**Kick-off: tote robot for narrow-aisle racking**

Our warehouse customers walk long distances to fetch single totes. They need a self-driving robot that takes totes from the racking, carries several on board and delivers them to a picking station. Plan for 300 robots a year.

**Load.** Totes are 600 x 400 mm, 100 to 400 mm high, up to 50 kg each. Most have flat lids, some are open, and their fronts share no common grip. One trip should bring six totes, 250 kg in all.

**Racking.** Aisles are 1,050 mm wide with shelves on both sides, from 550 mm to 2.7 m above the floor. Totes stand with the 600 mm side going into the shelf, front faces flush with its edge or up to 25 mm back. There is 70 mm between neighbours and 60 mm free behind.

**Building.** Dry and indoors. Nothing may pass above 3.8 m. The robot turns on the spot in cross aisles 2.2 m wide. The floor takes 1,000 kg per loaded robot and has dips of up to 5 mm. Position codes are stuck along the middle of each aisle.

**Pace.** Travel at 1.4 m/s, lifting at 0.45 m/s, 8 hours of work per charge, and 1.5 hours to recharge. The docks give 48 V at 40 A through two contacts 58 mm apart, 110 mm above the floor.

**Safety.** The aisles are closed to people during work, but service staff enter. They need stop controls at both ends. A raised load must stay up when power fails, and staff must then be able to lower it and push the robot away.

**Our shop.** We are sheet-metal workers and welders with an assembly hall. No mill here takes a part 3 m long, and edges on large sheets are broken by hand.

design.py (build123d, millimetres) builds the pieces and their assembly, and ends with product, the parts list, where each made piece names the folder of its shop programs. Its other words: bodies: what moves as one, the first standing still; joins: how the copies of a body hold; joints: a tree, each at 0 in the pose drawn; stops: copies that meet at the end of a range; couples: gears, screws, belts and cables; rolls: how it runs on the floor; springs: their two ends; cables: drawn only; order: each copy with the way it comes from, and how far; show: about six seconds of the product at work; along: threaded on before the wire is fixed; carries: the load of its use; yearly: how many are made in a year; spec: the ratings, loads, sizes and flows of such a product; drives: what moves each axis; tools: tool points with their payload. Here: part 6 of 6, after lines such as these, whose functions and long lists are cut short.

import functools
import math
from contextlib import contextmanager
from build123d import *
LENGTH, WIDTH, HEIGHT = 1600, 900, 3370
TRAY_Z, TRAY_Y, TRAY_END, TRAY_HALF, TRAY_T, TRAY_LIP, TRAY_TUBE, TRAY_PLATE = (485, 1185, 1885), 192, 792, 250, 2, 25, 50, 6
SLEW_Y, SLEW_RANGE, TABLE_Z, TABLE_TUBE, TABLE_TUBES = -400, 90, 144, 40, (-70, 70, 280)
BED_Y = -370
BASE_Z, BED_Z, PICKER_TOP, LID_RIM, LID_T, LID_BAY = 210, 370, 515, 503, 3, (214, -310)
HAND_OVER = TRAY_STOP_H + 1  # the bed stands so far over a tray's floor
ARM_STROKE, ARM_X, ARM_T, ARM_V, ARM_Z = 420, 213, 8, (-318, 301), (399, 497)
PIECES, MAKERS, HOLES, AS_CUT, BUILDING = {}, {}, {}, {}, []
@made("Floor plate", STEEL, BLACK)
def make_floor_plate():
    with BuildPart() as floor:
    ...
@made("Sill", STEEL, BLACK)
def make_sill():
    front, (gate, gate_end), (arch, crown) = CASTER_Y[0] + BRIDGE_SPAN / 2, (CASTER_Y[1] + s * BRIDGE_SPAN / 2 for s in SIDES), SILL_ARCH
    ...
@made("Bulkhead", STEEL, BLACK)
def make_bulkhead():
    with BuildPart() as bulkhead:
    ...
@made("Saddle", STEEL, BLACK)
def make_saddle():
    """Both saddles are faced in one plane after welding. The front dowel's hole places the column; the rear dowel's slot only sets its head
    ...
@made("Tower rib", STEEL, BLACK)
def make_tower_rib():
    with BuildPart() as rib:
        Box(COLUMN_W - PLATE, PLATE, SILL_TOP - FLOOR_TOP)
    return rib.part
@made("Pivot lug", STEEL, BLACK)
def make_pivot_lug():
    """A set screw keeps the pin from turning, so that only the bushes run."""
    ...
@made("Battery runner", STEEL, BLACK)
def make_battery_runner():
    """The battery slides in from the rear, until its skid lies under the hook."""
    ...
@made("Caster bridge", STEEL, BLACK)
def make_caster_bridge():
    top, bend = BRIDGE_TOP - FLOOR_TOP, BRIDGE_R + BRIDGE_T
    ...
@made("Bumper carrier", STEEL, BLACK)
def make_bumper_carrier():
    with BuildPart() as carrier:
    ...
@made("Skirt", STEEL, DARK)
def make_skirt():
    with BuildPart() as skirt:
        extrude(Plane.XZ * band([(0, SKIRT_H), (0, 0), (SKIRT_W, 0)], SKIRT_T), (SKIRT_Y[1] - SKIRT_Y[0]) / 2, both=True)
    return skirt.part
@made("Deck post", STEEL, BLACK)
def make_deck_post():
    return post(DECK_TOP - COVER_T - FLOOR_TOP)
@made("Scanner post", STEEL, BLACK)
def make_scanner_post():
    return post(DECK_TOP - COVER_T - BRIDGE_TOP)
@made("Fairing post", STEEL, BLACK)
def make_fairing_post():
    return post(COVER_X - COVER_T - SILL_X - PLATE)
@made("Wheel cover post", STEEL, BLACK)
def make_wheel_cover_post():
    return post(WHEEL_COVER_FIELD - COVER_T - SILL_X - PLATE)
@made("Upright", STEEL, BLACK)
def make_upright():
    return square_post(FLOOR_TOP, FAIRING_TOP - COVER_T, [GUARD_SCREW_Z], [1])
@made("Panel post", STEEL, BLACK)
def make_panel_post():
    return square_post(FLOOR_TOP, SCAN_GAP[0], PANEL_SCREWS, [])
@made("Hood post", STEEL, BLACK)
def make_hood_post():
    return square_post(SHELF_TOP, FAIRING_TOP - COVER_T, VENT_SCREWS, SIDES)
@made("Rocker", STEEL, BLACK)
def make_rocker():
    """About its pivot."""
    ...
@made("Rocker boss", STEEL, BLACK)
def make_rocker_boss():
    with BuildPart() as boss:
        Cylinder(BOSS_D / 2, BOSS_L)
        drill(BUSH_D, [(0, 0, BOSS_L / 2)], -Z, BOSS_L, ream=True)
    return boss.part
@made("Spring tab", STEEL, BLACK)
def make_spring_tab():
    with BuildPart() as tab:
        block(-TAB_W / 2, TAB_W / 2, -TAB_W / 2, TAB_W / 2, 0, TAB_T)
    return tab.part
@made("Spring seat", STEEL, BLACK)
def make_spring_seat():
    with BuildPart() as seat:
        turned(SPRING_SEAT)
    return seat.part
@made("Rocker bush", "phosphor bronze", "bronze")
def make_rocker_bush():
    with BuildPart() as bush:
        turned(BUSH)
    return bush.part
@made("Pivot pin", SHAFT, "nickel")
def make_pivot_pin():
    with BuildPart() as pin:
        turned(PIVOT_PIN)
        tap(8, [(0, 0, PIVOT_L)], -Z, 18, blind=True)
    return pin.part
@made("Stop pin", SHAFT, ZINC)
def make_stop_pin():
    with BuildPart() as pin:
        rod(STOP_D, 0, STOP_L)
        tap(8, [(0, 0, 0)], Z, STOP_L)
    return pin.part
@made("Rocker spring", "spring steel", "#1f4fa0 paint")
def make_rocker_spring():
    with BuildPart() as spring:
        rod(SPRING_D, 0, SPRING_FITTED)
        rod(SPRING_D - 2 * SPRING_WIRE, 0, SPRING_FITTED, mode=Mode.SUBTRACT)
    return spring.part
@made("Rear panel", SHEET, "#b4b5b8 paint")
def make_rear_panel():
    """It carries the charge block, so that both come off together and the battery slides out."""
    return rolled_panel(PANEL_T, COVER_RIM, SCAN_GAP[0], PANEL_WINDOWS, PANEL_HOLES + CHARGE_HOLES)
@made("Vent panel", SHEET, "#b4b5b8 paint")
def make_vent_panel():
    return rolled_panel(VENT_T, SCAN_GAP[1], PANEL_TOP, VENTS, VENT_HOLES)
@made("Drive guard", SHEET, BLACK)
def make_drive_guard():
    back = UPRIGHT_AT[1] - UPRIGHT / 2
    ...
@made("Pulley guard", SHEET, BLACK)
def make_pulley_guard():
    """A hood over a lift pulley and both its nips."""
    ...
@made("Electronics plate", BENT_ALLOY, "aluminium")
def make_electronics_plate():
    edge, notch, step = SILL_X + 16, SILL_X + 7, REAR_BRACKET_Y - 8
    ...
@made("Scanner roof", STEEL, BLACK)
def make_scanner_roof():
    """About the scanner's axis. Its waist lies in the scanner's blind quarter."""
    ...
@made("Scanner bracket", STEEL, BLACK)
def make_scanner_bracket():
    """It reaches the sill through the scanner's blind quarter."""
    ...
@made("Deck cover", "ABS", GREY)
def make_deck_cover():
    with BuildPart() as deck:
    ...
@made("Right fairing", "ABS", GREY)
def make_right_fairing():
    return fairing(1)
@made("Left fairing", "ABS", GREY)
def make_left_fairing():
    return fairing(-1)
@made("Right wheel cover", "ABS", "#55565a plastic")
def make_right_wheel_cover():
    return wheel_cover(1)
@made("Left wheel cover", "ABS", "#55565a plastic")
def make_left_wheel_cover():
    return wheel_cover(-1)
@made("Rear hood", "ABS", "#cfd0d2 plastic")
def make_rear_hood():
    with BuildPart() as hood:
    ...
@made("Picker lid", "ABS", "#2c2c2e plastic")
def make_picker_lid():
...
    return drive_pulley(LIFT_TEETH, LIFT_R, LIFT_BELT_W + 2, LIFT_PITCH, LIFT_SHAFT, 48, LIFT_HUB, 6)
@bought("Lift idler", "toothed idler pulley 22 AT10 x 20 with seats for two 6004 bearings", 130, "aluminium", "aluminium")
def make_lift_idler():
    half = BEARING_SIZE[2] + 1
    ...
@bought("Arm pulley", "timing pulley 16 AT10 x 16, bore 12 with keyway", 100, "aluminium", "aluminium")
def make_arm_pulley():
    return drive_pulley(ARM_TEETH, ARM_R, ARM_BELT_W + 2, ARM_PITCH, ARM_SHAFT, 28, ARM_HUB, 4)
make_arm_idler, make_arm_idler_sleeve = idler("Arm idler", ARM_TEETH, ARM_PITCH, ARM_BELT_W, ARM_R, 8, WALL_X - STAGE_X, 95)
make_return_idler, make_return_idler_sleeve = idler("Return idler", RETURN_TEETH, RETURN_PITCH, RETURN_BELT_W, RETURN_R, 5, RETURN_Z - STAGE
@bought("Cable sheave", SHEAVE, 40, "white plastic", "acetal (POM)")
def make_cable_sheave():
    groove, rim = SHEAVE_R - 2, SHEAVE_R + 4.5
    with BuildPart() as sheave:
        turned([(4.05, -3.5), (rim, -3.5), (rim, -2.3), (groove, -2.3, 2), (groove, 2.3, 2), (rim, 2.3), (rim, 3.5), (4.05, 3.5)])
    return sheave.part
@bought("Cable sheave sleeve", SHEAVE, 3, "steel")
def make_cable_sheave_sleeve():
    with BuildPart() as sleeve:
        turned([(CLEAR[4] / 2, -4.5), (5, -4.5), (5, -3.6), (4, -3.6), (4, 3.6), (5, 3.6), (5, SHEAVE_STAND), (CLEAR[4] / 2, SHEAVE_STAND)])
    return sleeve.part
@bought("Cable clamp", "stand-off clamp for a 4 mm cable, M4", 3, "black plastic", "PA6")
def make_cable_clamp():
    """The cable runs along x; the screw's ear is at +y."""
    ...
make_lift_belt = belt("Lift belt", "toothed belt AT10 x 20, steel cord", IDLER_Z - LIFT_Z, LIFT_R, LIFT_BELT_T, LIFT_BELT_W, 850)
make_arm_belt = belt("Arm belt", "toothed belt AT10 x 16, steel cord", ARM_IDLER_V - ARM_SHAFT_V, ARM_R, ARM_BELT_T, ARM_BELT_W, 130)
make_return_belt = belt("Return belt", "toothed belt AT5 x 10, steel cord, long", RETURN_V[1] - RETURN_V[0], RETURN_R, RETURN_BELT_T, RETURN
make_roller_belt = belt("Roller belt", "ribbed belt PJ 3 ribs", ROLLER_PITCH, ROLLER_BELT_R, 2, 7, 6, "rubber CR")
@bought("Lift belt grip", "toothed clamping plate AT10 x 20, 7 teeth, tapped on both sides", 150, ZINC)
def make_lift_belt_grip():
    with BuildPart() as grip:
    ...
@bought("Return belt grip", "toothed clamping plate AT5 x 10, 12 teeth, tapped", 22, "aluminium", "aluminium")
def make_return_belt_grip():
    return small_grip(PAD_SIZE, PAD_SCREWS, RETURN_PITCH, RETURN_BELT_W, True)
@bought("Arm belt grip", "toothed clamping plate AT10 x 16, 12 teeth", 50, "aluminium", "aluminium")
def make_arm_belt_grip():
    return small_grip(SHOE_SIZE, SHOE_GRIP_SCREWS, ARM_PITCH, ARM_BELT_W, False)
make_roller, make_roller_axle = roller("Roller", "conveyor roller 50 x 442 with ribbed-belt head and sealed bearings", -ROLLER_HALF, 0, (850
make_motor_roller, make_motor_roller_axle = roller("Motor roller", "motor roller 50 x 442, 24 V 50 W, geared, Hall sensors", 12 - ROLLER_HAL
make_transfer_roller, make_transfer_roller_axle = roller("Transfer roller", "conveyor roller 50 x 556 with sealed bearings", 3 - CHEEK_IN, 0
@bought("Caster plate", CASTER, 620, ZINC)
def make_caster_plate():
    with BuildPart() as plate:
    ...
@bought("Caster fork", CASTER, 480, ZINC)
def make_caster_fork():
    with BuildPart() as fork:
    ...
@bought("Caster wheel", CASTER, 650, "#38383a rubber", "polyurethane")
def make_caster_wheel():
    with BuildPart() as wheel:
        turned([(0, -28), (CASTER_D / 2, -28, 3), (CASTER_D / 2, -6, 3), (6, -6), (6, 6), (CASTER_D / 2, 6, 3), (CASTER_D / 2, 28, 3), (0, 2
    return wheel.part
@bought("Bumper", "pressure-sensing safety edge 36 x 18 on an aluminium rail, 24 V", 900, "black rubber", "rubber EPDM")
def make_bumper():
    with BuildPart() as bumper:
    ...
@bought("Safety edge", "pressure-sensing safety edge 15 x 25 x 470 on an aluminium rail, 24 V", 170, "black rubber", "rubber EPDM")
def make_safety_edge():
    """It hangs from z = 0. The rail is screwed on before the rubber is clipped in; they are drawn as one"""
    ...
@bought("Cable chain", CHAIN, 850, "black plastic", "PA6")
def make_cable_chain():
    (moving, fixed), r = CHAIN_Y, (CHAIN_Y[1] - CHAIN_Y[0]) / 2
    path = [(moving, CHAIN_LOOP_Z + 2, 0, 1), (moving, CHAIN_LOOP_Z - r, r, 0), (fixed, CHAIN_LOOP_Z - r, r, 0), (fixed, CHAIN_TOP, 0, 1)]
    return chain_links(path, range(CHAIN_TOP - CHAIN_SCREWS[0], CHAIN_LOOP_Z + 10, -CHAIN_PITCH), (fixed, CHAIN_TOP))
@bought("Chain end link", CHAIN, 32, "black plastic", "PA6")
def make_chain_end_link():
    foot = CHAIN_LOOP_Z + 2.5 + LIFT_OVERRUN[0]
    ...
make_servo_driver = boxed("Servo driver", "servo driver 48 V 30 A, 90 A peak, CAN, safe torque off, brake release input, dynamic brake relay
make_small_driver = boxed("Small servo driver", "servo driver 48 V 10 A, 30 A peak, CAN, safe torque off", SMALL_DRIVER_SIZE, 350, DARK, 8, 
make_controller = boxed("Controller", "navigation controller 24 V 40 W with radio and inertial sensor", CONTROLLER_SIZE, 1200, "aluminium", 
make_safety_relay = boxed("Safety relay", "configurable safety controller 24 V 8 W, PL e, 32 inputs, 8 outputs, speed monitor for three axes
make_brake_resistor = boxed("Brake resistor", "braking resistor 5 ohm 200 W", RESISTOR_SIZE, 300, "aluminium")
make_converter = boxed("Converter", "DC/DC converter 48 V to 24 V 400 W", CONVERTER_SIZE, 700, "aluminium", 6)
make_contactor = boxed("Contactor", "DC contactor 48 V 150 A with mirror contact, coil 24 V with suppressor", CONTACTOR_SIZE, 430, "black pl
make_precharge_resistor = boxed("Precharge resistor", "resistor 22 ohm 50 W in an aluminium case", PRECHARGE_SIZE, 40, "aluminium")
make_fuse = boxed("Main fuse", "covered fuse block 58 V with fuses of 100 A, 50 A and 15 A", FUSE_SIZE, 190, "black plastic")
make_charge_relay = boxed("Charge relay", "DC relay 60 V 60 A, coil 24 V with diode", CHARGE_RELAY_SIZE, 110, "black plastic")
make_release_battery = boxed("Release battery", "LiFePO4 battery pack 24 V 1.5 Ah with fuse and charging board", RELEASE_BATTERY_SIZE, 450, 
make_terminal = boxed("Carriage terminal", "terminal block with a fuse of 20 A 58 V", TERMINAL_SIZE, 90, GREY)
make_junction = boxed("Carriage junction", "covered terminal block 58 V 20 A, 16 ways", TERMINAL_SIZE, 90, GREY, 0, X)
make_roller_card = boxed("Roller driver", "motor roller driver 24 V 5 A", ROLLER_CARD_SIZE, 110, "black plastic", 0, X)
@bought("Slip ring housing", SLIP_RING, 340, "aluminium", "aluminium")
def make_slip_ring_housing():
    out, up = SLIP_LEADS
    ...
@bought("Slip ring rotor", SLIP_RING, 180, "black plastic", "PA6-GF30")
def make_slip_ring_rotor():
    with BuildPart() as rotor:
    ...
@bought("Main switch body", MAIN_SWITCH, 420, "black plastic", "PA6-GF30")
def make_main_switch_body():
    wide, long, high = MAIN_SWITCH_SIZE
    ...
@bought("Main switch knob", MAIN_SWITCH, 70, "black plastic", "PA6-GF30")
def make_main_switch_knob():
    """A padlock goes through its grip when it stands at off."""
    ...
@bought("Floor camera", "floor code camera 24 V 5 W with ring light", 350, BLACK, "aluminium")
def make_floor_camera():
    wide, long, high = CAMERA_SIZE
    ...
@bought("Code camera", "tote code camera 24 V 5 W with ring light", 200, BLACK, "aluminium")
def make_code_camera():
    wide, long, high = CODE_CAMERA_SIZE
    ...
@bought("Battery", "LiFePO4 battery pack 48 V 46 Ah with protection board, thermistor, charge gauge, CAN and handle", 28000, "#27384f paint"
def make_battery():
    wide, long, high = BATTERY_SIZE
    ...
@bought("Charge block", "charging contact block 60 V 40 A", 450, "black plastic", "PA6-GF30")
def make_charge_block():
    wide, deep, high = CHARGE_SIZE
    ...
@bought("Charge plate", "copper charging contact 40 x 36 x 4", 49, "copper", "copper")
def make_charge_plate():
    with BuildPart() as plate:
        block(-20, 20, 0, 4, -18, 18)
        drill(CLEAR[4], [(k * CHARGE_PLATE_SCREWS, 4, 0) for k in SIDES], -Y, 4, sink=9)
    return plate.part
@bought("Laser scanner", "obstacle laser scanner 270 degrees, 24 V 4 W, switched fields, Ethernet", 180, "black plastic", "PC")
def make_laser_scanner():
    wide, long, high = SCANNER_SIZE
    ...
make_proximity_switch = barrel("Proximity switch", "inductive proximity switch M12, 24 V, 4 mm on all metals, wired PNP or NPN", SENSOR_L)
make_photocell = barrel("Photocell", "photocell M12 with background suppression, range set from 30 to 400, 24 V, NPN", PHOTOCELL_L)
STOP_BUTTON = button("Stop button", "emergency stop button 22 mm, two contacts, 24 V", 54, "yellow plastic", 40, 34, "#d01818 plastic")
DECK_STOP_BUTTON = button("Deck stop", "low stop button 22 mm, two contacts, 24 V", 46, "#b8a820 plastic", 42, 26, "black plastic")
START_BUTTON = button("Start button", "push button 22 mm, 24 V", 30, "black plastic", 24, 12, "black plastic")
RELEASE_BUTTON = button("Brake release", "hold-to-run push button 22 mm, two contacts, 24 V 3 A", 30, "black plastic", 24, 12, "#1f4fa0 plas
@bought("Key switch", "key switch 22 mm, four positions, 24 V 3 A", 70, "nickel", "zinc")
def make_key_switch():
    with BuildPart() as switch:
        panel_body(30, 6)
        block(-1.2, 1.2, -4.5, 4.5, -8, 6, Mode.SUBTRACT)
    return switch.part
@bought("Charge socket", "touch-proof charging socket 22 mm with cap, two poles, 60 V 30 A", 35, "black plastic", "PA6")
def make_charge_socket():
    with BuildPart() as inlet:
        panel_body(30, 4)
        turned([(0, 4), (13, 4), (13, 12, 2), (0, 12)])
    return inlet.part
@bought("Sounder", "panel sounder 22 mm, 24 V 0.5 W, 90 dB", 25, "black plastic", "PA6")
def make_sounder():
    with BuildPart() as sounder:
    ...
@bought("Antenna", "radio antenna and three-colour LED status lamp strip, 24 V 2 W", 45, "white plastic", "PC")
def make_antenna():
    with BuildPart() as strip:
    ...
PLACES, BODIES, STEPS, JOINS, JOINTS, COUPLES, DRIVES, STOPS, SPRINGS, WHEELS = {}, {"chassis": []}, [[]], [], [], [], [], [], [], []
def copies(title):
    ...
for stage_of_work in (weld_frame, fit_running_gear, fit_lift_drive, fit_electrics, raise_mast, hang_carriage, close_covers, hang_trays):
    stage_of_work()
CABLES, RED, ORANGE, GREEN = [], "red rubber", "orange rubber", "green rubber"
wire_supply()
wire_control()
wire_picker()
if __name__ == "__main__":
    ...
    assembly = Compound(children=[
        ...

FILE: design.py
        *copies("Servo driver"),  # Servo driver
        *copies("Screw M4x8"),  # Screw M4x8
        *copies("Controller"),  # Controller
        *copies("Safety relay"),  # Safety relay
        *copies("Brake resistor"),  # Brake resistor
        *copies("Converter"),  # Converter
        *copies("Contactor"),  # Contactor
        *copies("Precharge resistor"),  # Precharge resistor
        *copies("Main fuse"),  # Main fuse
        *copies("Charge relay"),  # Charge relay
        *copies("Carriage terminal"),  # Carriage terminal
        *copies("Release battery"),  # Release battery
        *copies("Main switch body"),  # Main switch body
        *copies("Main switch knob"),  # Main switch knob
        *copies("Spacer M3x10"),  # Spacer M3x10
        *copies("Power board"),  # Power board
        *copies("Screw M3x6"),  # Screw M3x6
        *copies("Hood post"),  # Hood post
        *copies("Button screw M5x16"),  # Button screw M5x16
        *copies("Scanner bracket"),  # Scanner bracket
        *copies("Laser scanner"),  # Laser scanner
        *copies("Button screw M4x12"),  # Button screw M4x12
        *copies("Deck cover"),  # Deck cover
        *copies("Deck stop body"),  # Deck stop body
        *copies("Deck stop cap"),  # Deck stop cap
        *copies("Button nut"),  # Button nut
        *copies("Start button body"),  # Start button body
        *copies("Start button cap"),  # Start button cap
        *copies("Button screw M5x12"),  # Button screw M5x12
        *copies("Scanner roof"),  # Scanner roof
        *copies("Left column"),  # Left column
        *copies("Column grommet"),  # Column grommet
        *copies("Chain grommet"),  # Chain grommet
        *copies("Lift rail"),  # Lift rail
        *copies("Screw M6x22"),  # Screw M6x22
        *copies("Lift block"),  # Lift block
        *copies("Mast foot"),  # Mast foot
        *copies("Dowel"),  # Dowel
        *copies("Foot washer"),  # Foot washer
        *copies("Screw M10x30"),  # Screw M10x30
        *copies("Screw M10x25"),  # Screw M10x25
        *copies("Right column"),  # Right column
        *copies("Lead grommet"),  # Lead grommet
        *copies("Top grommet"),  # Top grommet
        *copies("Top beam"),  # Top beam
        *copies("Beam end"),  # Beam end
        *copies("Switch tab"),  # Switch tab
        *copies("Top buffer"),  # Top buffer
        *copies("Nut M8"),  # Nut M8
        *copies("Mast shim"),  # Mast shim
        *copies("Screw M8x20"),  # Screw M8x20
        *copies("Lift idler"),  # Lift idler
        *copies("Idler spacer"),  # Idler spacer
        *copies("Support washer"),  # Support washer
        *copies("Idler axle"),  # Idler axle
        *copies("Lift belt"),  # Lift belt
        *copies("Top cap"),  # Top cap
        *copies("Button screw M8x20"),  # Button screw M8x20
        *copies("Button screw M6x10"),  # Button screw M6x10
        *copies("Button screw M6x12"),  # Button screw M6x12
        *copies("Carriage table"),  # Carriage table
        *copies("Carriage tube"),  # Carriage tube
        *copies("Gear guard"),  # Gear guard
        *copies("Pinion guard"),  # Pinion guard
        *copies("Left carriage cheek"),  # Left carriage cheek
        *copies("Carriage cheek"),  # Carriage cheek
        *copies("Slip ring strap"),  # Slip ring strap
        *copies("Slip ring housing"),  # Slip ring housing
        *copies("Slip ring rotor"),  # Slip ring rotor
        *copies("Safety edge"),  # Safety edge
        *copies("Table grommet"),  # Table grommet
        *copies("Transfer roller axle"),  # Transfer roller axle
        *copies("Transfer roller"),  # Transfer roller
        *copies("Button screw M6x20"),  # Button screw M6x20
        *copies("Slew reducer"),  # Slew reducer
        *copies("Slew output"),  # Slew output
        *copies("Slew motor"),  # Slew motor
        *copies("Slew rotor"),  # Slew rotor
        *copies("Screw M5x20"),  # Screw M5x20
        *copies("Key 5x22"),  # Key 5x22
        *copies("Slew pinion"),  # Slew pinion
        *copies("Pinion washer"),  # Pinion washer
        *copies("Slew stop"),  # Slew stop
        *copies("Slew buffer"),  # Slew buffer
        *copies("Small servo driver"),  # Small servo driver
        *copies("Screw M4x12"),  # Screw M4x12
        *copies("Carriage junction"),  # Carriage junction
        *copies("Slew outer ring"),  # Slew outer ring
        *copies("Slew inner ring"),  # Slew inner ring
        *copies("Slew gear"),  # Slew gear
        *copies("Picker base"),  # Picker base
        *copies("Screw M8x55"),  # Screw M8x55
        *copies("Slip ring yoke"),  # Slip ring yoke
        *copies("Roller driver"),  # Roller driver
        *copies("Code camera"),  # Code camera
        *copies("Picker board"),  # Picker board
        *copies("Bed side"),  # Bed side
        *copies("Roller axle"),  # Roller axle
        *copies("Roller"),  # Roller
        *copies("Motor roller axle"),  # Motor roller axle
        *copies("Motor roller"),  # Motor roller
        *copies("Roller belt"),  # Roller belt
        *copies("Photocell"),  # Photocell
        *copies("Tote guide"),  # Tote guide
        *copies("Cable clamp"),  # Cable clamp
        *copies("Button screw M4x10"),  # Button screw M4x10
        *copies("Arm shaft"),  # Arm shaft
        *copies("Key 4x32"),  # Key 4x32
        *copies("Arm reducer"),  # Arm reducer
        *copies("Arm output"),  # Arm output
        *copies("Arm motor"),  # Arm motor
        *copies("Arm rotor"),  # Arm rotor
        *copies("Key 4x20"),  # Key 4x20
        *copies("Arm pulley"),  # Arm pulley
        *copies("Set screw M4x6"),  # Set screw M4x6
        *copies("Middle stage"),  # Middle stage
        *copies("Arm rail"),  # Arm rail
        *copies("Screw M3x10"),  # Screw M3x10
        *copies("Arm block"),  # Arm block
        *copies("Return idler sleeve"),  # Return idler sleeve
        *copies("Return idler"),  # Return idler
        *copies("Button screw M5x30"),  # Button screw M5x30
        *copies("Cable sheave sleeve"),  # Cable sheave sleeve
        *copies("Cable sheave"),  # Cable sheave
        *copies("Sheave guard"),  # Sheave guard
        *copies("Button screw M4x16"),  # Button screw M4x16
        *copies("Return belt"),  # Return belt
        *copies("Left arm"),  # Left arm
        *copies("Countersunk screw M3x12"),  # Countersunk screw M3x12
        *copies("Clamp pad"),  # Clamp pad
        *copies("Return belt grip"),  # Return belt grip
        *copies("Countersunk screw M3x25"),  # Countersunk screw M3x25
        *copies("Finger mount"),  # Finger mount
        *copies("Finger motor"),  # Finger motor
        *copies("Finger shaft"),  # Finger shaft
        *copies("Countersunk screw M3x10"),  # Countersunk screw M3x10
        *copies("Finger"),  # Finger
        *copies("Finger keeper"),  # Finger keeper
        *copies("Tail shoe"),  # Tail shoe
        *copies("Countersunk screw M4x16"),  # Countersunk screw M4x16
        *copies("Picker wall"),  # Picker wall
        *copies("Bearing F6901 inner ring"),  # Bearing F6901 inner ring
        *copies("Bearing F6901 outer ring"),  # Bearing F6901 outer ring
        *copies("Arm idler sleeve"),  # Arm idler sleeve
        *copies("Arm idler"),  # Arm idler
        *copies("Button screw M8x55"),  # Button screw M8x55
        *copies("Block washer"),  # Block washer
        *copies("Screw M3x14"),  # Screw M3x14
        *copies("Screw M3x25"),  # Screw M3x25
        *copies("Arm belt"),  # Arm belt
        *copies("Arm belt grip"),  # Arm belt grip
        *copies("Right arm"),  # Right arm
        *copies("Push bar"),  # Push bar
        *copies("Screw M4x16"),  # Screw M4x16
        *copies("Push pad"),  # Push pad
        *copies("Tie bar"),  # Tie bar
        *copies("Picker end plate"),  # Picker end plate
        *copies("Spacer M4x55"),  # Spacer M4x55
        *copies("Side shroud"),  # Side shroud
        *copies("Spacer M4x50"),  # Spacer M4x50
        *copies("Nose shroud"),  # Nose shroud
        *copies("Picker lid"),  # Picker lid
        *copies("Block shim"),  # Block shim
        *copies("Screw M6x20"),  # Screw M6x20
        *copies("Float bush"),  # Float bush
        *copies("Screw M6x25"),  # Screw M6x25
        *copies("Belt clamp"),  # Belt clamp
        *copies("Lift belt grip"),  # Lift belt grip
        *copies("Screw M5x45"),  # Screw M5x45
        *copies("Tension rod"),  # Tension rod
        *copies("Chain bracket"),  # Chain bracket
        *copies("Screw M6x16"),  # Screw M6x16
        *copies("Cable chain"),  # Cable chain
        *copies("Chain end link"),  # Chain end link
        *copies("Button screw M5x8"),  # Button screw M5x8
        *copies("Rear panel"),  # Rear panel
        *copies("Charge block"),  # Charge block
        *copies("Charge plate"),  # Charge plate
        *copies("Vent panel"),  # Vent panel
        *copies("Rear hood"),  # Rear hood
        *copies("Stop button body"),  # Stop button body
        *copies("Stop button cap"),  # Stop button cap
        *copies("Charge socket"),  # Charge socket
        *copies("Key switch"),  # Key switch
        *copies("Brake release body"),  # Brake release body
        *copies("Brake release cap"),  # Brake release cap
        *copies("Sounder"),  # Sounder
        *copies("Spacer M5x65"),  # Spacer M5x65
        *copies("Left fairing"),  # Left fairing

        *copies("Left wheel cover"),  # Left wheel cover
        *copies("Right fairing"),  # Right fairing
        *copies("Right wheel cover"),  # Right wheel cover
        *copies("Button box"),  # Button box
        *copies("Antenna"),  # Antenna
        *copies("Antenna housing"),  # Antenna housing
        *copies("Tray beam"),  # Tray beam
        *copies("Tray arm"),  # Tray arm
        *copies("Tray plate"),  # Tray plate
        *copies("Tray stop"),  # Tray stop
        *copies("Tray pan"),  # Tray pan
        *copies("Tray guide"),  # Tray guide
        *copies("Guard hoop"),  # Guard hoop
        *copies("Hoop plate"),  # Hoop plate
        *copies("Chain hood"),  # Chain hood
    ])

SHELF_LIFT, TRAY_LIFT = 1500, TRAY_Z[1] - BED_Z + HAND_OVER
product = {
    "name": "Case-handling tote robot",
    "yearly": 300,
    "pieces": {name: entry for name, entry in PIECES.items() if name in PLACES},
    "bodies": BODIES, "joins": JOINS, "joints": JOINTS, "stops": STOPS, "couples": COUPLES, "springs": SPRINGS, "drives": DRIVES, "cables": CABLES,
    "rolls": {"along": [0, -1, 0], "wheels": WHEELS},
    "tools": [{"on": "Bed side-1", "at": [0, BED_Y, BED_Z], "payload_kg": 50}],
    # Rated load 250 kg in six totes. They are handled one at a time: the second of a tray is slid onto the flat lid of the first, inside the hoop, and is drawn off first
    "carries": [{"on": [f"Tray pan-{k + 1}"], "newtons": 820} for k in range(len(TRAY_Z))],
    "order": STEPS[0],
    "show": [{"move": {"roll": 600, "lift": SHELF_LIFT}, "seconds": 1.5},
             {"move": {"slew": SLEW_RANGE}, "seconds": 0.8},
             {"move": {"reach": ARM_STROKE}, "seconds": 0.8},
             {"move": {"left finger": 90, "right finger": 90}, "seconds": 0.3},
             {"move": {"reach": 0, "rollers": -1400}, "seconds": 0.8},
             {"move": {"slew": 0, "lift": TRAY_LIFT}, "seconds": 1},
             {"move": {"reach": ARM_STROKE, "rollers": 0}, "seconds": 0.8},
             {"move": {"left finger": 0, "right finger": 0}, "seconds": 0.3},
             {"move": {"reach": 0}, "seconds": 0.7}],
    "spec": {"size": [WIDTH, LENGTH, HEIGHT], "grams": 600000, "volts": 48, "watts": 270, "run_hours": 8,
             "loads": [{"on": name, "newtons": 250, "way": [0, 0, -1]} for name in ("Roller-7", "Transfer roller-1")]},
}
